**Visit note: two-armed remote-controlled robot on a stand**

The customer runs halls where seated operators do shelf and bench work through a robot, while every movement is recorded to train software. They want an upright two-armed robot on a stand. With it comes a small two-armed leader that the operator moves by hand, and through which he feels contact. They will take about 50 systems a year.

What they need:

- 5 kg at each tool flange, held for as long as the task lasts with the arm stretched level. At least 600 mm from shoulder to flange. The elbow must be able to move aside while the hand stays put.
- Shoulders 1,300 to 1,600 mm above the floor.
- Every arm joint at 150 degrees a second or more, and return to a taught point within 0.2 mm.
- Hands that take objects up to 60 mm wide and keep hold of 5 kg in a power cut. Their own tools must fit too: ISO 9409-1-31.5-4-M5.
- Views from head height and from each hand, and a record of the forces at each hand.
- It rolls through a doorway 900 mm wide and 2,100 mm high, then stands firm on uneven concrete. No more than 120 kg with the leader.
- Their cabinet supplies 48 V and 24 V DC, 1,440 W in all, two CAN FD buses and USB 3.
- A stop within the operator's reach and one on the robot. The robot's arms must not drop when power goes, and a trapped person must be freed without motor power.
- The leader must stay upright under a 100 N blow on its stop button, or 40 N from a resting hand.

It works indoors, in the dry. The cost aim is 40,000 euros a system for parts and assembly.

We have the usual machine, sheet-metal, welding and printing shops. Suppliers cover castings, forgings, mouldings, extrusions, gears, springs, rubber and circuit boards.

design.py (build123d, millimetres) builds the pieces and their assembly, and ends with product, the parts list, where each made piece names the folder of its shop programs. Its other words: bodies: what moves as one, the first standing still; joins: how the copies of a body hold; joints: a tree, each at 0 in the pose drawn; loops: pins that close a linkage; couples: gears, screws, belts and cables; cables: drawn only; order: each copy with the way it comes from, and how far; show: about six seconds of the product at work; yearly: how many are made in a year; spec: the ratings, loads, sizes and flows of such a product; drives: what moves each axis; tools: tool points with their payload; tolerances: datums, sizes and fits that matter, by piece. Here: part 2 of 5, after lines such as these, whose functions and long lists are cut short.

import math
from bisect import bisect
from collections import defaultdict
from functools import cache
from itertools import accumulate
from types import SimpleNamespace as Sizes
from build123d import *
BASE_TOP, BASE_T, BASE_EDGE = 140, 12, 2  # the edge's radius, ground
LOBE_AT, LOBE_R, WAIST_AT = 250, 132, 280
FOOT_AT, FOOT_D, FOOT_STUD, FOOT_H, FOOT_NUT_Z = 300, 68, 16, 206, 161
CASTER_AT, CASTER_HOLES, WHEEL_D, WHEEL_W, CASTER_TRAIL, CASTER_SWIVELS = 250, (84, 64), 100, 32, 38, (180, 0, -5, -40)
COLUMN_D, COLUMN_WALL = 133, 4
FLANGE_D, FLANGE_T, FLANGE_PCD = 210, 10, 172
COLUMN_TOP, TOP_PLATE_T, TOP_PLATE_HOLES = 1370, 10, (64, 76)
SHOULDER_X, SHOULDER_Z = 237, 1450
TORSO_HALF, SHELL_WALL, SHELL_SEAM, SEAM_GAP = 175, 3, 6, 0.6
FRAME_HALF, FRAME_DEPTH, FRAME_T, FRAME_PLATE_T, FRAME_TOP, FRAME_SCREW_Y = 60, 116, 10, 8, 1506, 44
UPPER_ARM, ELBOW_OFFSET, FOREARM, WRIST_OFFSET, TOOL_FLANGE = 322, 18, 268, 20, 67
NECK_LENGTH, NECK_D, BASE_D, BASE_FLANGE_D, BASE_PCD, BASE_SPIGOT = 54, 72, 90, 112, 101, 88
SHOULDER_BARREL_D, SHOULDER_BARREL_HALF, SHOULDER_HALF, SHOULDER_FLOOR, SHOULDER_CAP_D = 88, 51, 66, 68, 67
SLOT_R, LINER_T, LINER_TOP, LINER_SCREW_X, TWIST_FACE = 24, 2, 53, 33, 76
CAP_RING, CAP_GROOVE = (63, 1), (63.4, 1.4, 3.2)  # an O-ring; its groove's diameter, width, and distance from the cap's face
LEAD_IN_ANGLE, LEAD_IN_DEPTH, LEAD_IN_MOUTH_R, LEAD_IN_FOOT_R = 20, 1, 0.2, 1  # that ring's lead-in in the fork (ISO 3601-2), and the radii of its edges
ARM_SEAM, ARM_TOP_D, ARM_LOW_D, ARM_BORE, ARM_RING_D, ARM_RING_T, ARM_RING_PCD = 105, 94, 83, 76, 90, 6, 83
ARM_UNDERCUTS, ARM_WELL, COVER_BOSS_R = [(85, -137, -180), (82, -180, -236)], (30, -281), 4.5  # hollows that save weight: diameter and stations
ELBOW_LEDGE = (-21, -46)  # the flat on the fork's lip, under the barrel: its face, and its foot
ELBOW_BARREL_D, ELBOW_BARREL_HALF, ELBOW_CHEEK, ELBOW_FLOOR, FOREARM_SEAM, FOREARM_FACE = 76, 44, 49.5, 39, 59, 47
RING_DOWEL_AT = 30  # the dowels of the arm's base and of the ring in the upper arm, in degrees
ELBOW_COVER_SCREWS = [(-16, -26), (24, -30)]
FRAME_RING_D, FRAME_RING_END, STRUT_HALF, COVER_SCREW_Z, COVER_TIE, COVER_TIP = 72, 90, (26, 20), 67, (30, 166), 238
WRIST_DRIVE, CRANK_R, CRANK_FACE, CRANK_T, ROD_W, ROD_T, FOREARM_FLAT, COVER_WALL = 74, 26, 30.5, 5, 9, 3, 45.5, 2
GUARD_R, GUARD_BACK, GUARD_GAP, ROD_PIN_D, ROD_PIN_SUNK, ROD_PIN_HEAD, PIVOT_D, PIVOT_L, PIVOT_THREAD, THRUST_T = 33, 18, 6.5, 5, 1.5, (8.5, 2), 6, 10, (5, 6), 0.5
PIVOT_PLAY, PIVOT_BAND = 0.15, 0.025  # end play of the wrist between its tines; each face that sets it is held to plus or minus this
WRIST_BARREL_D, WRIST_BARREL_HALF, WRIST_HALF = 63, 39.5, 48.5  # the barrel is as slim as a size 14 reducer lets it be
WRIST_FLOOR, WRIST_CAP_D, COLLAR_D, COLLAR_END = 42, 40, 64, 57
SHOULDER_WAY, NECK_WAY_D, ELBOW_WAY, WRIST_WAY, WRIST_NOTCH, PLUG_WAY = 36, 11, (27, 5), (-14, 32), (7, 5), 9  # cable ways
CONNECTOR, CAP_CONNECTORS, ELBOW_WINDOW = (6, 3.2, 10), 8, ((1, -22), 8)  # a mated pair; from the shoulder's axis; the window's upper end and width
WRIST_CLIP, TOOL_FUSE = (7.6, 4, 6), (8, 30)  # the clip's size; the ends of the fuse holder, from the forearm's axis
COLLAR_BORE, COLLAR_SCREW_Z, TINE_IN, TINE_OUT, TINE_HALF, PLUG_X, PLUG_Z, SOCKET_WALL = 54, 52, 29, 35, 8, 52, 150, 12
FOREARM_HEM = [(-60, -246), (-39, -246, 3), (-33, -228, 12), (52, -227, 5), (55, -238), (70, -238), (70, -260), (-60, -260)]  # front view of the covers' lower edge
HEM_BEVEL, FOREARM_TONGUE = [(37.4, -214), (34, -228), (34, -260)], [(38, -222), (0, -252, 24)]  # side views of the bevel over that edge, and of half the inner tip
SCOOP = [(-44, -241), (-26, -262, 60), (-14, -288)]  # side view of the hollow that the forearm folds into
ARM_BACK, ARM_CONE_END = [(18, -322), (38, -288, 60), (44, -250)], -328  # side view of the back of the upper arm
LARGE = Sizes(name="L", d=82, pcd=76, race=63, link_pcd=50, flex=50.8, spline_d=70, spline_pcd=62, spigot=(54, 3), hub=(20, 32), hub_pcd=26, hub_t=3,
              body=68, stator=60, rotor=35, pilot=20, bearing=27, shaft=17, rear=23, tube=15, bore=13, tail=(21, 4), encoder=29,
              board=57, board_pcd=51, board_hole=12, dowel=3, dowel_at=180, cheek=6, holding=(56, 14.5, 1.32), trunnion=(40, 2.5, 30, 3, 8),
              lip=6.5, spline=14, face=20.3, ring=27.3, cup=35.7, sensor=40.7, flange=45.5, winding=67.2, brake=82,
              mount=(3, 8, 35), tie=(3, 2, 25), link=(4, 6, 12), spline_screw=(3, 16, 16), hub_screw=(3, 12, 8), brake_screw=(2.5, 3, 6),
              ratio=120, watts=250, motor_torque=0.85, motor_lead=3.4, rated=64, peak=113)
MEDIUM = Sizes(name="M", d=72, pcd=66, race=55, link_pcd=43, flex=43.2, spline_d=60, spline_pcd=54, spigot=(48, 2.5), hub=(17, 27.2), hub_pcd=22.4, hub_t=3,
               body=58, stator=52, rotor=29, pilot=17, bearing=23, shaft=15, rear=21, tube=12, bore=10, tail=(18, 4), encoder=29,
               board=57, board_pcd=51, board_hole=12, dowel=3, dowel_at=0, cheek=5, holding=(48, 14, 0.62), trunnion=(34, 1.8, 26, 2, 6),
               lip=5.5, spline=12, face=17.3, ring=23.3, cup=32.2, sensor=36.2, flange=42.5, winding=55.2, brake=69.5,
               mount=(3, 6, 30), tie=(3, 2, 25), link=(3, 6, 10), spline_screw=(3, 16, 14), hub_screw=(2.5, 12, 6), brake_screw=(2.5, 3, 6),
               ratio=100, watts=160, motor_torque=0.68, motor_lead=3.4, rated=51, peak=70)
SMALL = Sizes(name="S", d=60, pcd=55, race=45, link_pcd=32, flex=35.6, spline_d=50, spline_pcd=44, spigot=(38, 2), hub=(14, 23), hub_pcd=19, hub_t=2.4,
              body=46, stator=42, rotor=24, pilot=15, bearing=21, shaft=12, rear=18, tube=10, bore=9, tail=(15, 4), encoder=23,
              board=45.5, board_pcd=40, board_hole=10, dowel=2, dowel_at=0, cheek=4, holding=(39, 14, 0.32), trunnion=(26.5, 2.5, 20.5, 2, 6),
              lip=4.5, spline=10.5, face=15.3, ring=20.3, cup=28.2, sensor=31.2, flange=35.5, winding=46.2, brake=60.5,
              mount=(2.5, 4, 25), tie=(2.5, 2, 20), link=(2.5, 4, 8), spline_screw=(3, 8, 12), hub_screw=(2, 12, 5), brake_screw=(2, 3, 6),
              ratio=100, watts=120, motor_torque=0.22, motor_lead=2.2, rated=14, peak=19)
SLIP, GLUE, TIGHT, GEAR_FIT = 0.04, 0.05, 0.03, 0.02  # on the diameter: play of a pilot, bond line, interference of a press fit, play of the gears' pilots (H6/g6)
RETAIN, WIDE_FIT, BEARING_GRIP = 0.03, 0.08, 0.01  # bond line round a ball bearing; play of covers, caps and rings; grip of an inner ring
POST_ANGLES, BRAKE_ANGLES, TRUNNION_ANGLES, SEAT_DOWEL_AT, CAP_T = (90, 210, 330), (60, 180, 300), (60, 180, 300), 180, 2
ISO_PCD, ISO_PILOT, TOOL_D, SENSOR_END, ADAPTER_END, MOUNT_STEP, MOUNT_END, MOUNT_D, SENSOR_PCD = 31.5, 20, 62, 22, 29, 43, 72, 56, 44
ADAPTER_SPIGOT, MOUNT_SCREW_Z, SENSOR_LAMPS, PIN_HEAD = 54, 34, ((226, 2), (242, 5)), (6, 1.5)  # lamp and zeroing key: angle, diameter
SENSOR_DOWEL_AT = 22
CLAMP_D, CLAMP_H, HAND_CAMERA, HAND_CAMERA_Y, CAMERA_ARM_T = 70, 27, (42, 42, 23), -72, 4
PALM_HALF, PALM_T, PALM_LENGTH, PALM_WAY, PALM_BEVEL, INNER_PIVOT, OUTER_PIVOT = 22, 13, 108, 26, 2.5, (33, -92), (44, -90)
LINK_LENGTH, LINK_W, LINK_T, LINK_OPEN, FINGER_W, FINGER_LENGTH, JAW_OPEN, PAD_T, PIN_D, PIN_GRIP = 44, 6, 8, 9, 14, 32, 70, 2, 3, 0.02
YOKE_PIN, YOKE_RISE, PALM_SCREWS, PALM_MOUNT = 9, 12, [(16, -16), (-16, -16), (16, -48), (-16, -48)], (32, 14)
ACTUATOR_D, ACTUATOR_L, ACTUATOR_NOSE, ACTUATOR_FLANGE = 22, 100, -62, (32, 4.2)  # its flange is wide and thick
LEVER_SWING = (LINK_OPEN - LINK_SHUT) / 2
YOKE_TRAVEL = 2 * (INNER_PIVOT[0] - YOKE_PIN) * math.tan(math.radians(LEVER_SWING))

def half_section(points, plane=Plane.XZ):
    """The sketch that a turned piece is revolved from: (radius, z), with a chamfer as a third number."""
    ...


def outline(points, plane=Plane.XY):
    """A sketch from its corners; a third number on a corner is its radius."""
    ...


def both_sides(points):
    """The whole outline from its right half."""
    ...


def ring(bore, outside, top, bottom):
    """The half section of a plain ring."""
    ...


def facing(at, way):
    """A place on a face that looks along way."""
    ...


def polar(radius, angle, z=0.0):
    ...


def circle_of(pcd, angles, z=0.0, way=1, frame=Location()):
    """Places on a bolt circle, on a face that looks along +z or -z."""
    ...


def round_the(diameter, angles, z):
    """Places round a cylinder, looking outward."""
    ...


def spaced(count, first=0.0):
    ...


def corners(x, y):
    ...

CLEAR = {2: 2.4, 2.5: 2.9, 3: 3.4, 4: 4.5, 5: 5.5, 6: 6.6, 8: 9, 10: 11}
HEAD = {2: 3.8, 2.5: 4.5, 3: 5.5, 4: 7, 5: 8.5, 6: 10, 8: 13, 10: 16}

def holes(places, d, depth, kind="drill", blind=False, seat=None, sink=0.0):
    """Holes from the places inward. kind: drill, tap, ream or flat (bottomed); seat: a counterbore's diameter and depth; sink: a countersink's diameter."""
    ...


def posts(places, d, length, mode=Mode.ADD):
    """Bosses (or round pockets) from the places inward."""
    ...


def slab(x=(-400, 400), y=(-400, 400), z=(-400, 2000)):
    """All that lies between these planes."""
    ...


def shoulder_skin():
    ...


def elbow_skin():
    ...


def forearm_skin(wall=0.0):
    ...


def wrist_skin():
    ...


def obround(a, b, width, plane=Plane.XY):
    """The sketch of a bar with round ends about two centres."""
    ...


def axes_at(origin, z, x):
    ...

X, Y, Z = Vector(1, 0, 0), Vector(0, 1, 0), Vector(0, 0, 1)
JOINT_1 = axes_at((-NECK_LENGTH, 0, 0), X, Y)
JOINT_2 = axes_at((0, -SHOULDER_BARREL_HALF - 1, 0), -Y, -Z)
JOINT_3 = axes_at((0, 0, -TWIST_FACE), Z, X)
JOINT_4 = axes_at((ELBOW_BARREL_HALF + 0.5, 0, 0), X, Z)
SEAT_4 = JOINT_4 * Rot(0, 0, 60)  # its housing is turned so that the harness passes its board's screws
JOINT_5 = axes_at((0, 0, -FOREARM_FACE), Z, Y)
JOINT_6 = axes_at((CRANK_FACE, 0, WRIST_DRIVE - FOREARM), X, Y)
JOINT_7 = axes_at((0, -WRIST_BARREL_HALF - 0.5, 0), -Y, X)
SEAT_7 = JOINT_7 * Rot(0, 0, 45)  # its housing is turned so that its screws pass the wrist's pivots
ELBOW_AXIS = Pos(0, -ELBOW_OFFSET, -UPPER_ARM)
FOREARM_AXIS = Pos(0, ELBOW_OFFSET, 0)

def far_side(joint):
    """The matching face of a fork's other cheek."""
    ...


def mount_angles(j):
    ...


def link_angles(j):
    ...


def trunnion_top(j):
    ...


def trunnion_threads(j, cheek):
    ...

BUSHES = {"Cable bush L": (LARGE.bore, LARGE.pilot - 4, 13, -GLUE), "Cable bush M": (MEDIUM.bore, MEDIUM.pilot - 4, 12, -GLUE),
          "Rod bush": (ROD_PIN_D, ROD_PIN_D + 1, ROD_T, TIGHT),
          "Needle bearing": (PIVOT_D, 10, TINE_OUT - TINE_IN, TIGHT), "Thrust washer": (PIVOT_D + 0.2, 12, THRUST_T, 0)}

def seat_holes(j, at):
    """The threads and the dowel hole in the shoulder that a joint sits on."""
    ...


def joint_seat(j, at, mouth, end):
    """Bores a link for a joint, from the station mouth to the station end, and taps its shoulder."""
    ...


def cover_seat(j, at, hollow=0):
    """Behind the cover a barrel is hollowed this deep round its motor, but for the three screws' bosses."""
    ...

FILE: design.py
def output_holes(j, at, thickness, under_head=None):
    """The screw holes of a link that lies on a joint's output face."""
    sunk = thickness - (under_head or j.cheek)
    holes(circle_of(j.link_pcd, link_angles(j), thickness, 1, at), CLEAR[j.link[0]], thickness, seat=(HEAD[j.link[0]] + 0.5, sunk) if sunk else None)


def output_pilot(j, at):
    """The spigot of a link that enters a joint's output flange."""
    r = (j.pilot - SLIP) / 2
    revolve(at * half_section([(0, 0), (r, 0), (r, -2, 0.4), (0, -2)]), Axis(at))


def make_screw(kind, d, length):
    """A standard screw; the shank points to -z."""
    r = d / 2
    head = {"ISO4762": lambda: [(r, 0), (HEAD[d] / 2, 0), (HEAD[d] / 2, d, d / 12), (0, d)],
            "ISO10642": lambda: [(r, -0.62 * d), (1.12 * d, 0), (0, 0)],
            "ISO7380": lambda: [(r, 0), (0.95 * d, 0), (0.95 * d, 0.2 * d), (0.45 * d, 0.55 * d), (0, 0.55 * d)],
            "TAPPING": lambda: [(r, 0), (0.95 * d, 0), (0.95 * d, 0.82 * d, 0.3 * d), (0, 0.82 * d)]}[kind]()
    with BuildPart() as screw:
        revolve(half_section([(0, -length), (r, -length, d / 10), *head]), Axis.Z)
        with BuildSketch(Plane.XY.offset(head[-1][1])):
            RegularPolygon(0.36 * d, 6, major_radius=False)
        extrude(amount=-0.45 * d, mode=Mode.SUBTRACT)
    return screw.part


def make_set_screw(d, length):
    """ISO 4026; z = 0 is its socket's face."""
    with BuildPart() as screw:
        revolve(half_section([(0, -length), (d / 2, -length, 0.45), (d / 2, 0), (0, 0)]), Axis.Z)
        with BuildSketch():
            RegularPolygon(d / 4, 6, major_radius=False)
        extrude(amount=-0.58 * d, mode=Mode.SUBTRACT)
    return screw.part


def make_dowel(d, length):
    with BuildPart() as pin:
        revolve(half_section([(0, 0), (d / 2, 0, d / 10), (d / 2, length, d / 10), (0, length)]), Axis.Z)
    return pin.part


# ---------------------------------------------------------------- Arm links
BASE_LENGTH = SHOULDER_X - NECK_LENGTH - FRAME_HALF


def arm_base_profile():
    j, r = LARGE, BASE_D / 2
    return [(j.d / 2 + 0.05, -1, 0.4), (r, -1, 0.6), (r, 8 - BASE_LENGTH), (BASE_FLANGE_D / 2, 8 - BASE_LENGTH, 0.5), (BASE_FLANGE_D / 2, -BASE_LENGTH, 0.5),
            ((BASE_SPIGOT - SLIP) / 2, -BASE_LENGTH), ((BASE_SPIGOT - SLIP) / 2, -BASE_LENGTH - 3, 0.5), (r - 4, -BASE_LENGTH - 3, 0.5), (r - 4, -j.flange - 14),
            (j.body / 2 + 0.1, -j.flange - 14), (j.body / 2 + 0.1, -j.flange, 0.5), (j.d / 2 + 0.05, -j.flange)]


def make_arm_base():
    with BuildPart() as base:
        revolve(half_section(arm_base_profile()), Axis.Z)
        seat_holes(LARGE, Pos())
        holes(circle_of(BASE_PCD, [RING_DOWEL_AT], -BASE_LENGTH, -1), 4, 8, "ream")
        holes(circle_of(BASE_PCD, spaced(6), -BASE_LENGTH, -1), CLEAR[5], 8)
    return base.part


SHOULDER_COVER = far_side(JOINT_2) * Pos(0, 0, -1)
ELBOW_COVER = far_side(JOINT_4) * Pos(0, 0, -0.5) * Rot(0, 0, 90)
WRIST_COVER = far_side(JOINT_7) * Pos(0, 0, -0.5) * Rot(0, 0, 180)


def make_shoulder_barrel():
    """Turns on joint 1 and holds joint 2."""
    j, r = LARGE, SHOULDER_BARREL_D / 2
    with BuildPart() as barrel:
        with BuildSketch(Plane.XZ):
            Circle(r)
            Rectangle(NECK_LENGTH, 2 * r, align=(Align.MAX, Align.CENTER))
        extrude(amount=SHOULDER_BARREL_HALF, both=True)
        revolve(JOINT_1 * half_section([(0, 0), (NECK_D / 2, 0), (70, 36), (70, 110), (0, 110)]), Axis.X, mode=Mode.INTERSECT)
        output_pilot(j, JOINT_1)
        joint_seat(j, JOINT_2, 1, 2 * SHOULDER_BARREL_HALF + 2)
        cover_seat(j, SHOULDER_COVER, 44)
        # The screws of joint 1 go in through the barrel's outer wall
        across = NECK_LENGTH + r
        holes(circle_of(j.link_pcd, link_angles(j), across, 1, JOINT_1), HEAD[j.link[0]] + 1, across - j.cheek, "flat", blind=True)
        holes(circle_of(j.link_pcd, link_angles(j), 0, -1, JOINT_1), CLEAR[j.link[0]], j.cheek)
        holes(circle_of(j.link_pcd, [j.dowel_at], 0, -1, JOINT_1), j.dowel, 5, "ream", blind=True)
        holes([JOINT_1 * facing((0, 0, -2), -Z)], NECK_WAY_D, 28)  # cable way
        holes([facing((-SHOULDER_WAY, SHOULDER_BARREL_HALF, 0), Y)], 10, SHOULDER_BARREL_HALF + 2, "flat", blind=True)  # cable way
    return barrel.part


def shoulder_slot(inset=0.0):
    return outline(both_sides([(SHOULDER_BARREL_HALF + 1 - inset, inset - SHOULDER_FLOOR, SLOT_R - inset), (SHOULDER_BARREL_HALF + 1 - inset, 80)]), Plane.YZ)


def fork_bores(j, joint, outside, cap_d):
    """Both cheeks of a fork: the trunnion's bore, and the pocket under the cap."""
    for cheek in (joint, far_side(joint)):
        top = outside - joint.position.length
        revolve(cheek * half_section([(0, -0.01), (j.pilot / 2, -0.01), (j.pilot / 2, j.cheek, 0.3), (cap_d / 2 - 1, j.cheek), (cap_d / 2 - 1, top - CAP_T),
                                      (cap_d / 2 + 0.1, top - CAP_T), (cap_d / 2 + 0.1, top + 6), (0, top + 6)]), Axis(cheek), mode=Mode.SUBTRACT)
        trunnion_threads(j, cheek)
    output_holes(j, joint, j.cheek)
    holes(circle_of(j.link_pcd, [j.dowel_at], j.cheek, 1, joint), j.dowel, j.cheek, "ream")


CHEEK_WAY, CHEEK_WAY_D, CHEEK_WAY_W = (0, -45, -36), 32, 8  # a keyseat cutter's groove that takes the harness past the barrel
CAP_CONNECTOR_Y = JOINT_2.position.Y - trunnion_top(LARGE) - CONNECTOR[1] / 2
CAP_SEAT_Y, CAP_BORE_R = SHOULDER_HALF - CAP_T, SHOULDER_CAP_D / 2 - 1
LEAD_IN_R = CAP_BORE_R + LEAD_IN_DEPTH * math.tan(math.radians(LEAD_IN_ANGLE))


def ring_lead_in():
    """The half section of the cone that squeezes the cap's O-ring as it goes in; z = 0 is the cap's seat."""
    return outline([(0, CAP_T), (SHOULDER_CAP_D / 2, CAP_T), (SHOULDER_CAP_D / 2, 0), (LEAD_IN_R, 0, LEAD_IN_MOUTH_R),
                    (CAP_BORE_R, -LEAD_IN_DEPTH, LEAD_IN_FOOT_R), (CAP_BORE_R, -2 * LEAD_IN_DEPTH), (0, -2 * LEAD_IN_DEPTH)], Plane.XZ)


def make_shoulder_fork():
    """Swings on joint 2 and carries joint 3."""
    with BuildPart() as fork:
        add(shoulder_skin())
        extrude(shoulder_slot(), 80, both=True, mode=Mode.SUBTRACT)
        fork_bores(LARGE, JOINT_2, SHOULDER_HALF, SHOULDER_CAP_D)
        for cheek in (JOINT_2, far_side(JOINT_2)):
            revolve(cheek * Pos(0, 0, CAP_SEAT_Y - cheek.position.length) * ring_lead_in(), Axis(cheek), mode=Mode.SUBTRACT)
        posts([facing((0, 0, -ARM_SEAM - 1), -Z)], ARM_TOP_D - 8, ARM_SEAM + 1 - TWIST_FACE, Mode.SUBTRACT)
        output_pilot(MEDIUM, JOINT_3)
        output_holes(MEDIUM, JOINT_3, TWIST_FACE - SHOULDER_FLOOR + 1)
        holes(circle_of(MEDIUM.link_pcd, [MEDIUM.dowel_at], 0, -1, JOINT_3), MEDIUM.dowel, TWIST_FACE - SHOULDER_FLOOR, "ream")
        holes([JOINT_3 * facing((0, 0, -2), -Z)], MEDIUM.bore + 2, TWIST_FACE - SHOULDER_FLOOR + 2)
        holes([Pos(x, 0, -SHOULDER_FLOOR) for x in (LINER_SCREW_X, -LINER_SCREW_X)], 2, 5, "tap", blind=True)
        posts([facing(CHEEK_WAY, X) * Pos(0, 0, CHEEK_WAY_W / 2)], CHEEK_WAY_D, CHEEK_WAY_W, Mode.SUBTRACT)
    return fork.part


def make_shoulder_liner():
    """Lines the fork's slot and hides the screws of joint 3."""
    with BuildPart() as liner:
        extrude(shoulder_slot(), 60, both=True)
        extrude(shoulder_slot(LINER_T), 60, both=True, mode=Mode.SUBTRACT)
        add(slab(z=(-SHOULDER_FLOOR - 1, -LINER_TOP)), mode=Mode.INTERSECT)
        add(shoulder_skin(), mode=Mode.INTERSECT)
        extrude(obround((0, 0), (0, -60), 12, Plane.XY.offset(-40)), -40, mode=Mode.SUBTRACT)  # cable way
        holes([Pos(x, 0, LINER_T - SHOULDER_FLOOR) for x in (LINER_SCREW_X, -LINER_SCREW_X)], CLEAR[2], LINER_T, sink=4.48)
    return liner.part


def cap_profile(d, skirted=False):
    r = (d - 2 - WIDE_FIT) / 2
    skirt = [(d / 2, -CAP_T, 0.2), (r, -CAP_T), (r, -5.6, 0.3), (r - 2, -5.6), (r - 2, -1.5), (0, -1.5)]
    return [(0, 0), (d / 2, 0, 0.6), *(skirt if skirted else [(d / 2, -CAP_T), (0, -CAP_T)])]


def make_shoulder_cap():
    """Its O-ring holds it in the fork; a suction cup lifts it off."""
    d, width, top = CAP_GROOVE
    with BuildPart() as cap:
        revolve(half_section(cap_profile(SHOULDER_CAP_D, skirted=True)), Axis.Z)
        revolve(ring(d, SHOULDER_CAP_D, -top, -top - width), Axis.Z, mode=Mode.SUBTRACT)
    return cap.part


def make_cap_ring():
    bore, cord = CAP_RING
    with BuildPart() as seal:
        Torus((bore + cord) / 2, cord / 2)
    return seal.part


def make_wrist_cap():
    with BuildPart() as cap:
        revolve(half_section(cap_profile(WRIST_CAP_D)), Axis.Z)
        holes([Pos()], CLEAR[3], CAP_T, sink=6.72)
    return cap.part


ARM_RING_Z = -TWIST_FACE - MEDIUM.flange


def arm_ring_profile():
    bore, r = MEDIUM.body / 2 + 0.05, (ARM_RING_D - WIDE_FIT) / 2
    return [(bore, 0, 0.5), (r, 0, 0.3), (r, -ARM_RING_T, 0.5), (bore, -ARM_RING_T, 0.3)]


def make_arm_ring():
    """Seats joint 3 in the mouth of the upper arm"""
    with BuildPart() as seat:
        revolve(half_section(arm_ring_profile()), Axis.Z)
        holes(circle_of(MEDIUM.pcd, mount_angles(MEDIUM)), MEDIUM.mount[0], ARM_RING_T, "tap")
        holes(circle_of(ARM_RING_PCD, spaced(6)), CLEAR[3], ARM_RING_T)
        holes(circle_of(MEDIUM.pcd, [SEAT_DOWEL_AT]) + circle_of(ARM_RING_PCD, [RING_DOWEL_AT]), MEDIUM.dowel, ARM_RING_T, "ream")
    return seat.part


def upper_arm_bore():
    """From the mouth inward"""
    top, r, seat = -ARM_SEAM - 1, ARM_RING_D / 2, ARM_RING_Z - ARM_RING_T
    return [(r + 0.4, top), (r, top - 0.4), (r, seat), (ARM_BORE / 2, seat), (ARM_BORE / 2, -236), (21, -256), (21, -262)]


def make_upper_arm():
    """A tapered tube that holds joint 3, ending in the elbow's barrel with joint 4."""
    r, top = ELBOW_BARREL_D / 2, -ARM_SEAM - 1
    with BuildPart() as arm:
        revolve(half_section([(0, top), (ARM_TOP_D / 2, top), (ARM_LOW_D / 2, ARM_CONE_END), (0, ARM_CONE_END)]), Axis.Z)
        with BuildSketch(Plane.YZ) as side:
            add(outline([(-60, top), (-60, SCOOP[0][1]), *SCOOP, (SCOOP[-1][0], -UPPER_ARM), *ARM_BACK, (60, ARM_BACK[-1][1]), (60, top)]))
            with Locations((-ELBOW_OFFSET, -UPPER_ARM)):
                Circle(r)
            fillet([v for v in side.vertices() if abs(math.hypot(v.X + ELBOW_OFFSET, v.Y + UPPER_ARM) - r) < 0.02 and v.Y > 2 - UPPER_ARM], 6.5)
        extrude(amount=60, both=True, mode=Mode.INTERSECT)
        posts([ELBOW_AXIS * facing((ELBOW_BARREL_HALF, 0, 0), X)], ELBOW_BARREL_D, 2 * ELBOW_BARREL_HALF)
        joint_seat(MEDIUM, ELBOW_AXIS * SEAT_4, 0.5, 2 * ELBOW_BARREL_HALF + 2)
        cover_seat(MEDIUM, ELBOW_AXIS * ELBOW_COVER, 34)
        revolve(half_section([(0, top), *upper_arm_bore(), (0, upper_arm_bore()[-1][1])]), Axis.Z, mode=Mode.SUBTRACT)
        for d, start, end in (*ARM_UNDERCUTS, (ARM_WELL[0], top, ARM_WELL[1])):
            posts([Pos(0, 0, start)], d, start - end, Mode.SUBTRACT)
        holes(circle_of(ARM_RING_PCD, spaced(6), ARM_RING_Z - ARM_RING_T), 3, 7, "tap", blind=True)
        holes(circle_of(ARM_RING_PCD, [RING_DOWEL_AT], ARM_RING_Z - ARM_RING_T), MEDIUM.dowel, 5, "ream", blind=True)
        holes([ARM_WAY], PLUG_WAY, 64)  # cable way
    return arm.part


ARM_WAY = facing((-41, -7, -302), (-9, -2, -14))


def elbow_way():
    """The window and groove that take the harness from the output cheek to joint 5"""
    x, y = ELBOW_WAY
    return [obround(ELBOW_WINDOW[0], (y, -ELBOW_FLOOR - 1.2), ELBOW_WINDOW[1], Plane.YZ.offset(x - 2)), obround(ELBOW_WAY, (0, ELBOW_OFFSET), 7, Plane.XY.offset(-ELBOW_FLOOR - 4.5))]


def elbow_connectors():
    """The top of the two connectors in that window; z points up along it."""
    top, low = Vector(0, *ELBOW_WINDOW[0]), Vector(0, ELBOW_WAY[1], -ELBOW_FLOOR - 1.2)
    along = (top - low).normalized()
    return axes_at(top - along * 3 + X * (ELBOW_BARREL_HALF + 0.7 + CONNECTOR[0] / 2), along, X)


def make_connector():
    """A flat wire-to-wire connector with its latch, mated; z = 0 is one end"""
    wide, thick, length = CONNECTOR
    with BuildPart() as pair:
        add(slab((-wide / 2, wide / 2), (-thick / 2, thick / 2), (-length, 0)))
        add(slab((-1.5, 1.5), (thick / 2 - 0.5, thick), (-length / 2 - 1, -length / 2 + 1)), mode=Mode.SUBTRACT)
    return pair.part


def make_elbow_fork():
    """Swings on joint 4 and carries joint 5."""
    j, face = MEDIUM, FOREARM_AXIS * JOINT_5
    with BuildPart() as fork:
        add(elbow_skin())
        add(slab(x=(-ELBOW_CHEEK, ELBOW_CHEEK)), mode=Mode.INTERSECT)
        extrude(outline(both_sides([(ELBOW_BARREL_HALF + 0.5, -ELBOW_FLOOR), (ELBOW_BARREL_HALF + 0.5, 80)]), Plane.XZ), 80, both=True, mode=Mode.SUBTRACT)
        for cheek in (JOINT_4, far_side(JOINT_4)):
            revolve(cheek * half_section([(0, -0.01), (j.pilot / 2, -0.01), (j.pilot / 2, j.cheek - 0.3), (j.pilot / 2 + 0.8, j.cheek + 0.5), (0, j.cheek + 0.5)]),
                    Axis(cheek), mode=Mode.SUBTRACT)
            trunnion_threads(j, cheek)
        output_holes(j, JOINT_4, j.cheek)
        holes(circle_of(j.link_pcd, [j.dowel_at], j.cheek, 1, JOINT_4), j.dowel, j.cheek, "ream")
        holes([facing((s * ELBOW_CHEEK, y, z), s * X) for s in (1, -1) for y, z in ELBOW_COVER_SCREWS], 2, j.cheek, "tap")
        posts([FOREARM_AXIS * facing((0, 0, -FOREARM_SEAM - 1), -Z)], SMALL.d + 8, FOREARM_SEAM + 1 - FOREARM_FACE, Mode.SUBTRACT)
        add(slab((-ELBOW_BARREL_HALF, ELBOW_BARREL_HALF), (-60, ELBOW_LEDGE[0]), (ELBOW_LEDGE[1], 0)), mode=Mode.SUBTRACT)
        output_pilot(SMALL, face)
        window, groove = elbow_way()
        extrude(window, 30, mode=Mode.SUBTRACT)
        extrude(groove, 4.5, mode=Mode.SUBTRACT)
        output_holes(SMALL, face, FOREARM_FACE - ELBOW_FLOOR)
        holes(circle_of(SMALL.link_pcd, [SMALL.dowel_at], 0, -1, face), SMALL.dowel, FOREARM_FACE - ELBOW_FLOOR, "ream")
        holes([face * facing((0, 0, -2), -Z)], SMALL.bore + 1, FOREARM_FACE - ELBOW_FLOOR + 2)
    return fork.part


def make_elbow_cover(s):
    """The crowned side of the elbow fork; s is 1 on the output side and -1 on the other."""
    with BuildPart() as cover:
        add(elbow_skin())
        add(slab(x=sorted((s * ELBOW_CHEEK, s * 80))), mode=Mode.INTERSECT)
        posts([facing((s * ELBOW_CHEEK, 0, 0), -s * X)], MEDIUM.link_pcd + 7, 3.3, Mode.SUBTRACT)
        extrude(obround((0, 0), (0, -28), 10, Plane.YZ.offset(s * ELBOW_CHEEK)), s * 2.8, mode=Mode.SUBTRACT)
        extrude(obround((0, 0), (0, -19), 9, Plane.YZ.offset(s * ELBOW_CHEEK)), s * 3.8, mode=Mode.SUBTRACT)
        if s > 0:  # over the harness's connectors
            add(elbow_connectors() * slab((0, CONNECTOR[0] / 2 + 0.2), (-ELBOW_WINDOW[1] / 2 - 0.3, ELBOW_WINDOW[1] / 2 + 0.3), (-CONNECTOR[2] - 0.5, 1)), mode=Mode.SUBTRACT)
        holes([facing((s * (ELBOW_CHEEK + 6), y, z), s * X) for y, z in ELBOW_COVER_SCREWS], CLEAR[2], 6, seat=(4.3, 4.8))
    return cover.part

def make_forearm_frame():
    """Holds joints 5 and 6 under the covers, and ends in the wrist's two tines."""
    j, drive, r = SMALL, WRIST_DRIVE - FOREARM, SMALL.d / 2 + 2
    wide, deep = STRUT_HALF
    with BuildPart() as frame:
        for start, radius in ((-TINE_OUT, j.body / 2 + 3), (CRANK_FACE - j.flange - 10, r), (GUARD_BACK, GUARD_R)):  # the stepped ring round joint 6, and the cup that guards the crank
            with BuildSketch(Plane.YZ.offset(start)) as side:
                Polygon(*both_sides([(deep, drive), (deep, -FRAME_RING_END)]), align=None)
                Polygon(*both_sides([(TINE_HALF, -FOREARM), (TINE_HALF, drive)]), align=None)
                with Locations((0, drive)):
                    Circle(radius)
                with Locations((0, -FOREARM)):
                    Circle(TINE_HALF)
                fillet([v for v in side.vertices() if 1 < abs(v.X) < radius - 1 and abs(math.hypot(v.X, v.Y - drive) - radius) < 0.01], 6.5)
            extrude(amount=TINE_OUT - start)
        low, foot = -FOREARM - TINE_HALF - 2, drive - r - 0.2
        extrude(outline([(-wide, -FRAME_RING_END), (-wide, drive + r + 9, 6.5), (-TINE_OUT, drive + r + 1), (-TINE_OUT, low), (-TINE_IN, low), (-TINE_IN, foot, 3.2),
                         (TINE_IN - 10, foot, 3.2), (TINE_IN, foot - 10, 3.2), (TINE_IN, low), (TINE_OUT, low), (TINE_OUT, drive + GUARD_R + 0.5), (wide, drive + r + 9, 6.5),
                         (wide, -FRAME_RING_END)], Plane.XZ), 40, both=True, mode=Mode.INTERSECT)
        posts([facing((TINE_OUT, 0, drive), X)], 2 * GUARD_R - 4, TINE_OUT - wide, Mode.SUBTRACT)
        posts([Pos(0, 0, -FOREARM_SEAM - 1)], FRAME_RING_D, FRAME_RING_END - FOREARM_SEAM - 1)
        extrude(outline(both_sides([(wide - 6, drive + r + 6, 6.5), (wide - 6, -112, 6.5)]), Plane.XZ), 40, both=True, mode=Mode.SUBTRACT)
        joint_seat(j, JOINT_5, FOREARM_SEAM + 1 - FOREARM_FACE, 76)
        joint_seat(j, JOINT_6, CRANK_FACE - wide - 1, 70)  # the cup is its lead-in
        holes([facing((TINE_OUT, 0, -FOREARM), X)], BUSHES["Needle bearing"][1], 2 * TINE_OUT, "ream")  # two HK0606, in line
        holes(round_the(FRAME_RING_D, spaced(4, 45), -COVER_SCREW_Z), 3, (FRAME_RING_D - j.d) / 2, "tap")
        holes([facing((-TINE_OUT, 0, -COVER_TIP), -X)], 2, TINE_OUT - TINE_IN, "tap")
        holes([facing((s * (wide + 3), 0, -PLUG_Z), s * X) for s in (1, -1)], PLUG_WAY, 12)  # cable ways
    return frame.part


def hem_bevels(inset=0.0):
    for k in (1, -1):
        extrude(outline([*((k * (y - inset), z) for y, z in HEM_BEVEL), (k * 60, HEM_BEVEL[-1][1]), (k * 60, HEM_BEVEL[0][1])], Plane.YZ), 80, both=True, mode=Mode.SUBTRACT)


def make_forearm_cover(s):
    """s is 1 for the outer half, over the crank, and -1 for the inner half with the round flat."""
    tie_y, tie_z = COVER_TIE
    ties = [facing((0, y, -tie_z), -s * X) for y in (tie_y, -tie_y)]
    with BuildPart() as room:
        add(forearm_skin(COVER_WALL))
        add(slab(x=(COVER_WALL - FOREARM_FLAT, 100)), mode=Mode.INTERSECT)
        hem_bevels(COVER_WALL)
        add([place * Pos(0, 0, -8) * Solid.make_cylinder(4.5, 8) for place in round_the(FRAME_RING_D + 16, spaced(4, 45), -COVER_SCREW_Z)], mode=Mode.SUBTRACT)
        posts(ties, 8, 40, Mode.SUBTRACT)
        extrude(outline([(0, 2 - tie_z), (50, 2 - tie_z), (50, -2 - tie_z), (0, -2 - tie_z)], Plane.XZ.offset(tie_y)), 12, mode=Mode.SUBTRACT)
        if s < 0:
            posts([facing((-TINE_OUT, 0, -COVER_TIP), X)], 7, 20, Mode.SUBTRACT)
        else:
            posts([facing((PLUG_X - SOCKET_WALL, 0, -PLUG_Z), -X)], 18, 20, Mode.SUBTRACT)
            add(slab(x=(TINE_OUT + GUARD_GAP, 100), z=(-300, FOREARM_HEM[3][1] + 3)), mode=Mode.SUBTRACT)  # a shelf keeps fingers from the crank
    with BuildPart() as cover:
        add(forearm_skin())
        add(slab(x=(SEAM_GAP / 4, 100) if s > 0 else (-FOREARM_FLAT, -SEAM_GAP / 4)), mode=Mode.INTERSECT)
        if s > 0:
            posts([facing((PLUG_X, 0, -PLUG_Z), X)], 17, 12)
        add(room.part, mode=Mode.SUBTRACT)
        hem_bevels()
        extrude(outline(FOREARM_HEM, Plane.XZ), 60, both=True, mode=Mode.SUBTRACT)
        if s < 0:
            (half, root), tip = FOREARM_TONGUE
            extrude(outline([(half, root), tip, (-half, root), (-half, -270), (half, -270)], Plane.YZ), -60, mode=Mode.SUBTRACT)
            posts([facing((-TINE_OUT, 0, -COVER_TIP), X)], 6.8, 6)
        holes(round_the(79.4, (45, 315) if s > 0 else (135, 225), -COVER_SCREW_Z), CLEAR[3], 5, sink=6.72)
        posts(round_the(84, (45, 315) if s > 0 else (135, 225), -COVER_SCREW_Z), 6.72, 2.3, Mode.SUBTRACT)
        if s > 0:
            holes(ties, 1.7, 9, "flat", blind=True)
            holes([facing((PLUG_X, 0, -PLUG_Z), X)], 12.5, SOCKET_WALL + 2)  # M12 tool socket
        else:
            holes([facing((-44, y, -tie_z), -X) for y in (tie_y, -tie_y)], 2.5, 44, seat=(5, 41))
            holes([facing((-FOREARM_FLAT, 0, -COVER_TIP), -X)], CLEAR[2], FOREARM_FLAT - TINE_OUT, seat=(4.3, FOREARM_FLAT - TINE_OUT - 5))
    return cover.part


def make_tool_socket():
    """An M12 panel socket with the tool cable's right-angle plug on it; z points out of the cover."""
    with BuildPart() as socket:
        revolve(half_section([(0, -SOCKET_WALL - 4), (6, -SOCKET_WALL - 4), (6, 0), (7.5, 0), (7.5, 5), (7, 5), (7, 26, 1.5), (0, 26)]), Axis.Z)
        posts([facing((-30, 0, 19), -X)], 11, 30)
    return socket.part


def make_tool_fuse():
    """An in-line holder in the frame's outer cable way"""
    r = (PLUG_WAY - WIDE_FIT) / 2
    with BuildPart() as holder:
        revolve(half_section([(0, TOOL_FUSE[0]), (r, TOOL_FUSE[0], 1), (r, TOOL_FUSE[1], 1), (0, TOOL_FUSE[1])]), Axis.Z)
    return holder.part


def make_wrist_crank():
    j = SMALL
    with BuildPart() as crank:
        with BuildSketch() as plan:
            Circle(j.link_pcd / 2 + 4)
            SlotCenterToCenter(2 * CRANK_R, 9)
            fillet([v for v in plan.vertices() if 4 < abs(v.Y) < 5 and abs(v.X) < CRANK_R - 1], 3.2)
        extrude(amount=CRANK_T)
        output_pilot(j, Pos())
        output_holes(j, Pos(), CRANK_T, 2.4)
        holes(circle_of(j.link_pcd, [j.dowel_at], CRANK_T), j.dowel, CRANK_T, "ream")
        holes(circle_of(2 * CRANK_R, (0, 180), CRANK_T), 3, CRANK_T, "tap", seat=(ROD_PIN_D, ROD_PIN_SUNK))
        holes([Pos(0, 0, CRANK_T)], j.bore, CRANK_T + 2)
    return crank.part


def make_wrist_rod():
    with BuildPart() as rod:
        extrude(obround((0, 0), (WRIST_DRIVE, 0), ROD_W), ROD_T)
        holes([Pos(x, 0, ROD_T) for x in (0, WRIST_DRIVE)], BUSHES["Rod bush"][1], ROD_T, "ream")
    return rod.part


ROD_PIN_TOP = ROD_T + 0.2 + ROD_PIN_HEAD[1]
PIVOT_FLAT, PIVOT_FOOT = TINE_IN - THRUST_T - PIVOT_PLAY / 2, TINE_OUT + PIVOT_PLAY - PIVOT_L


def rod_pin_profile():
    r, head, under = (ROD_PIN_D - 0.03) / 2, ROD_PIN_HEAD[0] / 2, ROD_PIN_TOP - ROD_PIN_HEAD[1]
    return [(0, -ROD_PIN_SUNK), (r, -ROD_PIN_SUNK, 0.1), (r, under), (head, under), (head, ROD_PIN_TOP, 0.3), (0, ROD_PIN_TOP)]


def make_rod_pin():
    """A headed sleeve, sunk into its lever so that the screw through it bears no shear; z = 0 is the lever's face."""
    with BuildPart() as pin:
        revolve(half_section(rod_pin_profile()), Axis.Z)
        holes([Pos(0, 0, ROD_PIN_TOP)], 3.2, ROD_PIN_TOP + ROD_PIN_SUNK, sink=6.72)
    return pin.part


def make_wrist_pivot():
    """A shoulder screw; z = 0 is the shoulder's lower face."""
    (thread, reach), r = PIVOT_THREAD, (PIVOT_D - 0.02) / 2
    with BuildPart() as screw:
        revolve(half_section([(0, -reach), (thread / 2, -reach, 0.3), (thread / 2, 0), (r, 0), (r, PIVOT_L), (5, PIVOT_L), (5, PIVOT_L + 2, 0.3), (0, PIVOT_L + 2)]), Axis.Z)
        with BuildSketch(Plane.XY.offset(PIVOT_L + 2)):
            RegularPolygon(1.5, 6, major_radius=False)
        extrude(amount=-1.6, mode=Mode.SUBTRACT)
    return screw.part


WRIST_CROWN = tuple(polar(WRIST_BARREL_D / 2 - 0.2, 105))[:2]  # where the slope of the inner ear leaves the barrel


def make_wrist_barrel():
    """Swings between the tines and holds joint 7; the rods pull on its outer side."""
    j, r, lever, flat = SMALL, WRIST_BARREL_D / 2, CRANK_FACE + CRANK_T, PIVOT_FLAT
    sweep = polar(60, 30)
    side = polar(TINE_HALF + 0.5, -60)
    with BuildPart() as barrel:
        posts([facing((0, -WRIST_BARREL_HALF, 0), -Y)], WRIST_BARREL_D, 2 * WRIST_BARREL_HALF)
        extrude(outline([tuple(polar(r - 0.5, 200))[:2], (-r, 0), (-flat, WRIST_OFFSET + 6.5, 2), WRIST_CROWN, (0, r - 0.5), (lever, WRIST_OFFSET + 5), (lever, WRIST_OFFSET - 7),
                         tuple(polar(r - 0.5, -20))[:2]], Plane.XZ), CRANK_R + 4.5, both=True)
        for s in (1, -1):
            with BuildSketch(Plane.YZ.offset(s * flat)):
                with Locations((0, WRIST_OFFSET)):
                    Circle(TINE_HALF + 0.5)
                    Polygon(*both_sides([(side.X, side.Y), (side.X + sweep.X, side.Y + sweep.Y)]), align=None)
            extrude(amount=s * 10, mode=Mode.SUBTRACT)
            holes([facing((s * flat, 0, WRIST_OFFSET), s * X)], PIVOT_THREAD[0], flat - PIVOT_FOOT + PIVOT_THREAD[1] + 1.2, "tap", blind=True, seat=(PIVOT_D, flat - PIVOT_FOOT))
        holes([facing((lever, y, WRIST_OFFSET), X) for y in (CRANK_R, -CRANK_R)], 3, 5.8, "tap", blind=True, seat=(ROD_PIN_D, ROD_PIN_SUNK))
        joint_seat(j, SEAT_7, 0.5, 2 * WRIST_BARREL_HALF + 2)
        cover_seat(j, WRIST_COVER)
        (x, y), (wide, deep) = WRIST_WAY, WRIST_NOTCH
        add(slab((x - wide / 2, x + wide / 2), (y - deep / 2, 60), (0, 60)), mode=Mode.SUBTRACT)  # the harness is laid in before the cover goes on
    return barrel.part


def make_wire_guide(size, slot):
    """A slit block with a slot along z for the wrist's harness; x and y lie about its middle."""
    with BuildPart() as guide:
        Box(*size)
        extrude(obround(((slot[1] - slot[0]) / 2, 0), ((slot[0] - slot[1]) / 2, 0), slot[1]), size[2], both=True, mode=Mode.SUBTRACT)
        add(slab((-0.15, 0.15), (0, size[1])), mode=Mode.SUBTRACT)
    return guide.part


def wrist_clip_place():
    """On the barrel's sloping top, close over the pitch axis, where the harness moves least."""
    crown, ear = Vector(WRIST_CROWN[0], 9, WRIST_CROWN[1]), Vector(-PIVOT_FLAT, 9, WRIST_OFFSET + 6.5)
    return axes_at(crown + (ear - crown) * ((WRIST_WAY[0] - crown.X) / (ear - crown).X), -Y, crown - ear) * Pos(0, WRIST_CLIP[1] / 2, 0)


def make_wrist_fork():
    """Swings on joint 7 and ends in the collar of the tool flange."""
    with BuildPart() as fork:
        add(wrist_skin())
        extrude(outline(both_sides([(CRANK_R + 4, -WRIST_FLOOR, 6.5), (WRIST_BARREL_HALF + 0.5, -35, 6.5), (WRIST_BARREL_HALF + 0.5, 80)]), Plane.YZ), 80, both=True, mode=Mode.SUBTRACT)
        fork_bores(SMALL, JOINT_7, WRIST_HALF, WRIST_CAP_D)
        posts([facing((0, 0, -COLLAR_END - 1), -Z)], COLLAR_BORE, COLLAR_END - WRIST_FLOOR - 3, Mode.SUBTRACT)
        holes(round_the(COLLAR_D + 0.6, spaced(4), -COLLAR_SCREW_Z), CLEAR[2.5], 5.8, sink=6.2)
    return fork.part


# ---------------------------------------------------------------- Tool stack and gripper; z = 0 is the tool flange
FLANGE_BACK = TOOL_FLANGE - COLLAR_END


def tool_flange_profile():
    r, spigot = TOOL_D / 2 + 0.5, (COLLAR_BORE - SLIP) / 2
    return [(ISO_PILOT / 2, 0, 0.4), (r - 1, 0, 0.5), (r - 1, 5), (r, 5, 0.4), (r, FLANGE_BACK), (spigot, FLANGE_BACK), (spigot, FLANGE_BACK + 10, 0.5),
            (ISO_PILOT / 2, FLANGE_BACK + 10)]


def make_tool_flange():
    """ISO 9409-1-31.5-4-M5"""
    with BuildPart() as flange:
        revolve(half_section(tool_flange_profile()), Axis.Z)
        holes(circle_of(ISO_PCD, spaced(4, 45), 0, -1), 5, 9.5, "tap", blind=True)
        holes(circle_of(ISO_PCD, [0], 0, -1), 5, 6, "ream", blind=True)
        holes(round_the(COLLAR_BORE - SLIP, spaced(4), TOOL_FLANGE - COLLAR_SCREW_Z), 2.5, 6, "tap", blind=True)
    return flange.part


def make_force_sensor():
    r = TOOL_D / 2
    with BuildPart() as sensor:
        revolve(half_section([(0, 3), (ISO_PILOT / 2 - 0.02, 3, 0.4), (ISO_PILOT / 2 - 0.02, 0), (r, 0, 0.5), (r, -SENSOR_END, 0.6), (ISO_PILOT / 2, -SENSOR_END),
                              (ISO_PILOT / 2, 3 - SENSOR_END), (0, 3 - SENSOR_END)]), Axis.Z)
        for angle, d in SENSOR_LAMPS:
            posts(round_the(TOOL_D, [angle], -SENSOR_END / 2), d, 0.8, Mode.SUBTRACT)
        holes(circle_of(ISO_PCD, [0]), 5, 6, "flat", blind=True)
        holes(circle_of(SENSOR_PCD, [SENSOR_DOWEL_AT], -SENSOR_END, -1), 3, 5, "flat", blind=True)
        holes(circle_of(ISO_PCD, spaced(4, 45), -SENSOR_END, -1), CLEAR[5], SENSOR_END, seat=(9.5, SENSOR_END - 8))
        holes(circle_of(SENSOR_PCD, spaced(4), -SENSOR_END, -1), 4, 8, "flat", blind=True)
    return sensor.part


def adapter_profile():
    spigot, pilot, end = (ADAPTER_SPIGOT - SLIP) / 2, (ISO_PILOT - SLIP) / 2, -ADAPTER_END - 10
    return [(6, 2 - SENSOR_END), (pilot, 2 - SENSOR_END, 0.4), (pilot, -SENSOR_END), (TOOL_D / 2, -SENSOR_END, 0.6), (TOOL_D / 2, -ADAPTER_END, 0.5), (spigot, -ADAPTER_END),
            (spigot, end, 0.5), (16, end), (16, -ADAPTER_END), (6, -ADAPTER_END)]


def make_sensor_adapter():
    with BuildPart() as adapter:
        revolve(half_section(adapter_profile()), Axis.Z)
        holes(circle_of(SENSOR_PCD, spaced(4), -ADAPTER_END - 10, -1), CLEAR[4], ADAPTER_END + 10 - SENSOR_END, seat=(7.5, 11))
        holes(circle_of(SENSOR_PCD, [SENSOR_DOWEL_AT], -ADAPTER_END - 10, -1), 3, ADAPTER_END + 10 - SENSOR_END, "ream")
        holes(round_the(ADAPTER_SPIGOT - SLIP, spaced(4, 45), -MOUNT_SCREW_Z), 3, 7, "tap", blind=True)
    return adapter.part


def gripper_mount_profile():
    bore, floor = ADAPTER_SPIGOT / 2, ACTUATOR_D / 2 + 0.5
    return [(bore, -ADAPTER_END, 0.4), (TOOL_D / 2, -ADAPTER_END, 0.5), (TOOL_D / 2, -MOUNT_STEP, 0.5), (MOUNT_D / 2, -MOUNT_STEP), (MOUNT_D / 2, -MOUNT_END, 0.6),
            (floor, -MOUNT_END, 0.5), (floor, 5 - MOUNT_END), (MOUNT_D / 2 - 4, 5 - MOUNT_END), (MOUNT_D / 2 - 4, 3 - MOUNT_STEP), (bore, 3 - MOUNT_STEP)]


def make_gripper_mount():
    with BuildPart() as mount:
        revolve(half_section(gripper_mount_profile()), Axis.Z)
        holes([Pos(x, y, 5 - MOUNT_END) for x, y in corners(*PALM_MOUNT)], CLEAR[3], 5)
        holes(round_the(TOOL_D, spaced(4, 45), -MOUNT_SCREW_Z), CLEAR[3], 4.3, sink=6.72)
    return mount.part


CLAMP_LUG = (9, CLAMP_D / 2 + 5)


def make_camera_bracket():
    """A slit collar with an arm for the hand camera; z = 0 is its top."""
    half, lug_y = CLAMP_LUG
    with BuildPart() as bracket:
        with BuildSketch() as collar:
            Circle(CLAMP_D / 2)
            Polygon(*both_sides([(half, 0), (half, lug_y + 6)]), align=None)
            fillet([v for v in collar.vertices() if abs(abs(v.X) - half) < 0.01 and v.Y < lug_y], 5.2)
        extrude(amount=-CLAMP_H)
        extrude(outline(both_sides([(HAND_CAMERA[0] / 2, HAND_CAMERA_Y - 16, 5), (HAND_CAMERA[0] / 2, -20)])), -CAMERA_ARM_T)
        posts([Pos()], MOUNT_D + SLIP, CLAMP_H, Mode.SUBTRACT)
        add(slab((-2.2, 2.2), (0, 60)), mode=Mode.SUBTRACT)
        holes([facing((half, lug_y, -CLAMP_H / 2), X)], CLEAR[4], half)
        holes([facing((-half, lug_y, -CLAMP_H / 2), -X)], 4, half - 2.2, "tap")
        holes([Pos(x, HAND_CAMERA_Y, 0) for x in (10, -10)], CLEAR[3], CAMERA_ARM_T)
    return bracket.part


def make_hand_camera():
    """It looks down; z = 0 is its back."""
    with BuildPart() as camera:
        extrude(outline([(x, y, 4) for x, y in both_sides([(HAND_CAMERA[0] / 2, -HAND_CAMERA[1] / 2), (HAND_CAMERA[0] / 2, HAND_CAMERA[1] / 2)])]), -HAND_CAMERA[2])
        posts([facing((x, 0, -HAND_CAMERA[2]), -Z) for x in (9, -9)], 10, 0.8, Mode.SUBTRACT)
        add(slab((0, HAND_CAMERA[0] / 2 + 22), (-6, 6), (-12, -4)))  # its plug
        holes([Pos(x, 0, 0) for x in (10, -10)], 3, 5, "flat", blind=True)
    return camera.part


def pivots():
    return [(s * x, z) for s in (1, -1) for x, z in (INNER_PIVOT, OUTER_PIVOT)]


def make_palm(s):
    """One half of the gripper's case, s = -1 in front and 1 behind; z = 0 is its top."""
    (_, knuckle), room = INNER_PIVOT, FINGER_W / 2 + 0.2
    wide, case = OUTER_PIVOT[0] + 5.5, ACTUATOR_D / 2 + 0.1
    with BuildPart() as palm:
        extrude(outline(both_sides([(12, -PALM_LENGTH, 30), (INNER_PIVOT[0] - 4, knuckle - 9, 6.5), (wide, knuckle - 4, 5), (wide, knuckle + 9, 5), (PALM_HALF, knuckle + 17, 16),
                                    (PALM_HALF, 0)]), Plane.XZ), -s * PALM_T)
        extrude(outline(both_sides([(60, -120), (60, knuckle + 14), (PALM_HALF, knuckle + 19), (PALM_HALF - 3, knuckle + 25, 3.2)]), Plane.XZ), -s * (LINK_T / 2 + 0.2), mode=Mode.SUBTRACT)
        extrude(outline(both_sides([(YOKE_PIN + 4.2, -120), (YOKE_PIN + 4.2, ACTUATOR_NOSE - 4, 3.2), (4, ACTUATOR_NOSE - 4), (4, 0)]), Plane.XZ), -s * room, mode=Mode.SUBTRACT)
        flange, top = ACTUATOR_FLANGE[0] / 2 + 0.1, ACTUATOR_NOSE + ACTUATOR_FLANGE[1] + 0.05
        extrude(outline(both_sides([(flange, ACTUATOR_NOSE, 2.1), (flange, top, 2.1), (case, top), (case, 0)]), Plane.XZ), -s * case, mode=Mode.SUBTRACT)  # the actuator and its flange
        for k in (1, -1):
            corner = [(PALM_HALF - PALM_BEVEL, PALM_T), (PALM_HALF, PALM_T - PALM_BEVEL), (PALM_HALF, PALM_T)]
            bevel, run_out = outline([(k * x, s * y) for x, y in corner], Plane.XY.offset(knuckle + 38)), Vector(k * PALM_BEVEL / 2, s * PALM_BEVEL / 2, -12)
            extrude(bevel, -knuckle - 38, Z, mode=Mode.SUBTRACT)
            extrude(bevel, run_out.length, run_out.normalized(), mode=Mode.SUBTRACT)
        extrude(outline(both_sides([(30, -PALM_WAY - 3), (30, 3 - PALM_WAY)]), Plane.XZ), -s * 3, mode=Mode.SUBTRACT)  # cable way
        holes([facing((x, s * PALM_T, z), s * Y) for x, z in pivots()], PIN_D + s * PIN_GRIP, PALM_T - LINK_T / 2 - 0.2, "ream")  # the back lifts off its pins
        if s > 0:
            holes([facing((x, PALM_T, z), Y) for x, z in PALM_SCREWS], CLEAR[3], PALM_T, seat=(6, 4))
        else:
            holes([facing((x, 0, z), Y) for x, z in PALM_SCREWS], 3, 8, "tap", blind=True)
        holes([Pos(x, s * PALM_MOUNT[1] / 2, 0) for x in (PALM_MOUNT[0] / 2, -PALM_MOUNT[0] / 2)], 3, 8, "tap", blind=True)
    return palm.part


def make_knuckle_pin():
    """A headed pin through both halves of the case; z = 0 is the underside of its head."""
    head, high = PIN_HEAD
    with BuildPart() as pin:
        revolve(half_section([(0, -2 * PALM_T), (PIN_D / 2, -2 * PALM_T, 0.3), (PIN_D / 2, 0), (head / 2, 0), (head / 2, high, 0.8), (0, high)]), Axis.Z)
    return pin.part


def make_cable_boot():
    """The halves of the case squeeze its square neck on the actuator's lead; z points out of the case."""
    with BuildPart() as boot:
        revolve(half_section([(0, 0), (5.2, 0), (5.2, 3), (3.2, 12), (0, 12)]), Axis.Z)
        with BuildSketch():
            Rectangle(7, 7)
        extrude(amount=-10)
        posts([Pos(0, 0, 12)], 5, 25, Mode.SUBTRACT)
    return boot.part


def yoke_z():
    return INNER_PIVOT[1] - YOKE_TRAVEL / 2


def make_gripper_actuator():
    """Driver, motor, gearhead and a lead screw that locks itself, so that the grip stays when the power goes, in one line; its tail stands in the hollow mount"""
    r, (wide, thick), tail = ACTUATOR_D / 2, ACTUATOR_FLANGE, ACTUATOR_NOSE + ACTUATOR_L
    with BuildPart() as case:
        revolve(half_section([(0, ACTUATOR_NOSE), (r, ACTUATOR_NOSE), (r, tail, 1), (0, tail)]), Axis.Z)
        extrude(obround(*((k * (wide - thick) / 2, ACTUATOR_NOSE + thick / 2) for k in (1, -1)), thick, Plane.XZ), r + 0.05, both=True)
        posts([facing((0, 0, ACTUATOR_NOSE), -Z)], 5.1, 40, Mode.SUBTRACT)
    return case.part


def make_actuator_rod():
    end, top = yoke_z() + YOKE_RISE, ACTUATOR_NOSE + 40 - YOKE_TRAVEL
    with BuildPart() as rod:
        revolve(half_section([(0, end - 4.5), (1.5, end - 4.5, 0.3), (1.5, end), (2.5, end), (2.5, top), (0, top)]), Axis.Z)
    return rod.part


def make_yoke():
    """Its pins run in the levers' slots; z = 0 is their level"""
    with BuildPart() as yoke:
        extrude(outline(both_sides([(YOKE_PIN + 4, -4, 2), (YOKE_PIN + 4, YOKE_RISE, 3.4)]), Plane.XZ), FINGER_W / 2, both=True)
        add(slab(y=(-LINK_T / 2 - 0.2, LINK_T / 2 + 0.2), z=(-10, YOKE_RISE - 5)), mode=Mode.SUBTRACT)
        holes([facing((x, -FINGER_W / 2, 0), -Y) for x in (YOKE_PIN, -YOKE_PIN)], PIN_D - PIN_GRIP, FINGER_W, "ream")
        holes([Pos(0, 0, YOKE_RISE)], 3, 5, "tap")
    return yoke.part


LINK_END = (LINK_LENGTH * math.sin(math.radians(LINK_OPEN)), -LINK_LENGTH * math.cos(math.radians(LINK_OPEN)))


def make_finger_link(lever):
    """Flat on z = 0 with its pivot at the origin; the inner link has a slotted lever."""
    reach = INNER_PIVOT[0] - YOKE_PIN
    near, far = (tuple(polar(r, 180 + LEVER_SWING))[:2] for r in (reach - 0.3, reach / math.cos(math.radians(LEVER_SWING)) + 0.3))
    with BuildPart() as link:
        with BuildSketch() as plan:
            add(obround((0, 0), LINK_END, LINK_W))
            if lever:
                add(obround((0, 0), far, LINK_W + 1))
                fillet(min((v for v in plan.vertices() if v.Y < -2 and v.X < -1), key=lambda v: math.hypot(v.X, v.Y)), 3.2)
                add(obround(near, far, PIN_D + 0.06), mode=Mode.SUBTRACT)
        extrude(amount=LINK_T)
        holes([Pos(*p, LINK_T) for p in ((0, 0), LINK_END)], PIN_D + 0.05, LINK_T, "ream")
    return link.part


FINGER_FACE = JAW_OPEN / 2 + PAD_T - INNER_PIVOT[0] - LINK_END[0]
FINGER_HEEL = (OUTER_PIVOT[0] - INNER_PIVOT[0], OUTER_PIVOT[1] - INNER_PIVOT[1])


def make_finger():
    """Flat about z = 0 with its inner pin at the origin."""
    x, y = FINGER_HEEL
    with BuildPart() as finger:
        extrude(outline([(FINGER_FACE, -FINGER_LENGTH, 1), (FINGER_FACE + 6, -FINGER_LENGTH, 2), (FINGER_FACE + 7.5, -6, 3.2), (x + 3.6, y - 4, 2.5), (x + 3.6, y + 4, 3),
                         (FINGER_FACE, 3.4, 2)]), FINGER_W / 2, both=True)
        add(slab(y=(-4, 20), z=(-LINK_T / 2 - 0.2, LINK_T / 2 + 0.2)), mode=Mode.SUBTRACT)
        holes([Pos(*p, FINGER_W / 2) for p in ((0, 0), FINGER_HEEL)], PIN_D - PIN_GRIP, FINGER_W, "ream")
    return finger.part


PAD_SIZE = (20, FINGER_W)


def make_finger_pad():
    with BuildPart() as pad:
        extrude(outline([(x, y, 1.5) for x, y in both_sides([(PAD_SIZE[0] / 2, -PAD_SIZE[1] / 2), (PAD_SIZE[0] / 2, PAD_SIZE[1] / 2)])]), PAD_T)
    return pad.part


# ---------------------------------------------------------------- Stand
BASE_UNDER, COLUMN_FOOT, FRAME_FOOT = BASE_TOP - BASE_T, BASE_TOP + FLANGE_T, COLUMN_TOP + TOP_PLATE_T
CASTER_PLATE_T, SWIVEL_D, SWIVEL_H = 4, 64, 12


def caster_places():
    return [Rot(0, 0, a) * Pos(CASTER_AT, 0, 0) for a in spaced(4, 45)]


def make_base_plate():
    waist_r = (LOBE_AT ** 2 + (WAIST_AT - LOBE_AT) ** 2 - LOBE_R ** 2) / (2 * (LOBE_R - WAIST_AT + LOBE_AT))
    lobe, waist = Vector(LOBE_AT, LOBE_AT), Vector(WAIST_AT + waist_r, 0)
    touch = lobe + (waist - lobe).normalized() * LOBE_R
    with BuildPart() as plate:
        with BuildSketch():
            with BuildLine():
                for a in spaced(4):
                    ThreePointArc(*(Vector(p).rotate(Axis.Z, a) for p in ((touch.X, -touch.Y), (WAIST_AT, 0), touch)))
                    ThreePointArc(*(Vector(p).rotate(Axis.Z, a) for p in (touch, lobe + polar(LOBE_R, 45), (touch.Y, touch.X))))
            make_face()
        extrude(amount=BASE_T)
        fillet([edge for side in plate.faces().filter_by(Axis.Z) for edge in side.edges()], BASE_EDGE)
        holes([Pos(x, y, BASE_T) for x, y in corners(2 * FOOT_AT, 2 * FOOT_AT)], FOOT_STUD, BASE_T, "tap")
        holes([place * Pos(x, y, BASE_T) for place in caster_places() for x, y in corners(*CASTER_HOLES)], 8, BASE_T, "tap")
        holes(circle_of(FLANGE_PCD, spaced(4, 45), BASE_T), 10, BASE_T, "tap")
    return plate.part


def make_levelling_foot():
    with BuildPart() as foot:
        revolve(half_section([(0, 9), (FOOT_D / 2, 9), (FOOT_D / 2, 15), (12, 37), (FOOT_STUD / 2, 37), (FOOT_STUD / 2, FOOT_H, 1.5), (0, FOOT_H)]), Axis.Z)
        with BuildSketch(Plane.XY.offset(37)):
            RegularPolygon(9.5, 6, major_radius=False)
        extrude(amount=8)
    return foot.part


def make_foot_pad():
    with BuildPart() as pad:
        revolve(half_section([(0, 0), (FOOT_D / 2 - 1, 0, 2), (FOOT_D / 2 - 1, 9), (0, 9)]), Axis.Z)
    return pad.part


def make_nut(d, flats, height):
    with BuildPart() as nut:
        with BuildSketch():
            RegularPolygon(flats / 2, 6, major_radius=False)
        extrude(amount=height)
        revolve(half_section([(d / 2, 0), (flats / 2, 0), (flats * 0.6, flats * 0.06), (flats * 0.6, height - flats * 0.06), (flats / 2, height), (d / 2, height)]),
                Axis.Z, mode=Mode.INTERSECT)
    return nut.part


def make_caster_plate():
    top = BASE_UNDER - CASTER_PLATE_T
    with BuildPart() as plate:
        extrude(outline([(x, y, 8) for x, y in both_sides([(CASTER_HOLES[0] / 2 + 10, -CASTER_HOLES[1] / 2 - 10), (CASTER_HOLES[0] / 2 + 10, CASTER_HOLES[1] / 2 + 10)])],
                        Plane.XY.offset(top)), CASTER_PLATE_T)
        revolve(half_section([(0, top), (SWIVEL_D / 2, top), (SWIVEL_D / 2, top - 5, 2), (8, top - 5), (8, top - SWIVEL_H - 3.1), (14, top - SWIVEL_H - 3.1),
                              (14, top - SWIVEL_H - 6, 1), (0, top - SWIVEL_H - 6)]), Axis.Z)
        holes([Pos(x, y, BASE_UNDER) for x, y in corners(*CASTER_HOLES)], CLEAR[8], CASTER_PLATE_T)
    return plate.part


def make_caster_fork():
    top, gap = BASE_UNDER - CASTER_PLATE_T - SWIVEL_H, WHEEL_W / 2 + 4
    with BuildPart() as fork:
        extrude(outline([(-28, top), (CASTER_TRAIL - 8, top), (CASTER_TRAIL + 12, WHEEL_D / 2 - 12, 9), (CASTER_TRAIL - 12, WHEEL_D / 2 - 12, 9), (-28, top - 16)], Plane.XZ),
                gap + 3, both=True)
        add(slab(y=(-gap, gap), z=(0, top - 3)), mode=Mode.SUBTRACT)
        posts([Pos(0, 0, top + SWIVEL_H - 5.05)], SWIVEL_D, SWIVEL_H - 5.05)
        posts([Pos(0, 0, top + SWIVEL_H)], 16.1, SWIVEL_H + 4, Mode.SUBTRACT)
        posts([facing((CASTER_TRAIL, gap + 8, WHEEL_D / 2), Y)], 12, 2 * gap + 16)
    return fork.part


def make_wheel_hub():
    half = WHEEL_W / 2
    with BuildPart() as hub:
        revolve(half_section([(6.04, half + 3.9), (14, half + 3.9, 1), (14, half - 6), (32, half - 6), (34, half), (39, half), (42, 0), (39, -half), (34, -half), (32, 6 - half),
                              (14, 6 - half), (14, -half - 3.9, 1), (6.04, -half - 3.9)]), Axis.Z)
    return hub.part


def make_wheel_tread():
    with BuildPart() as tread:
        revolve(half_section([(39, WHEEL_W / 2), (WHEEL_D / 2, WHEEL_W / 2, 4), (WHEEL_D / 2, -WHEEL_W / 2, 4), (39, -WHEEL_W / 2), (42, 0)]), Axis.Z)
    return tread.part


def make_column_flange():
    with BuildPart() as flange:
        revolve(ring(COLUMN_D - 24, FLANGE_D, FLANGE_T, 0), Axis.Z)
        holes(circle_of(FLANGE_PCD, spaced(4, 45), FLANGE_T), CLEAR[10], FLANGE_T)
    return flange.part
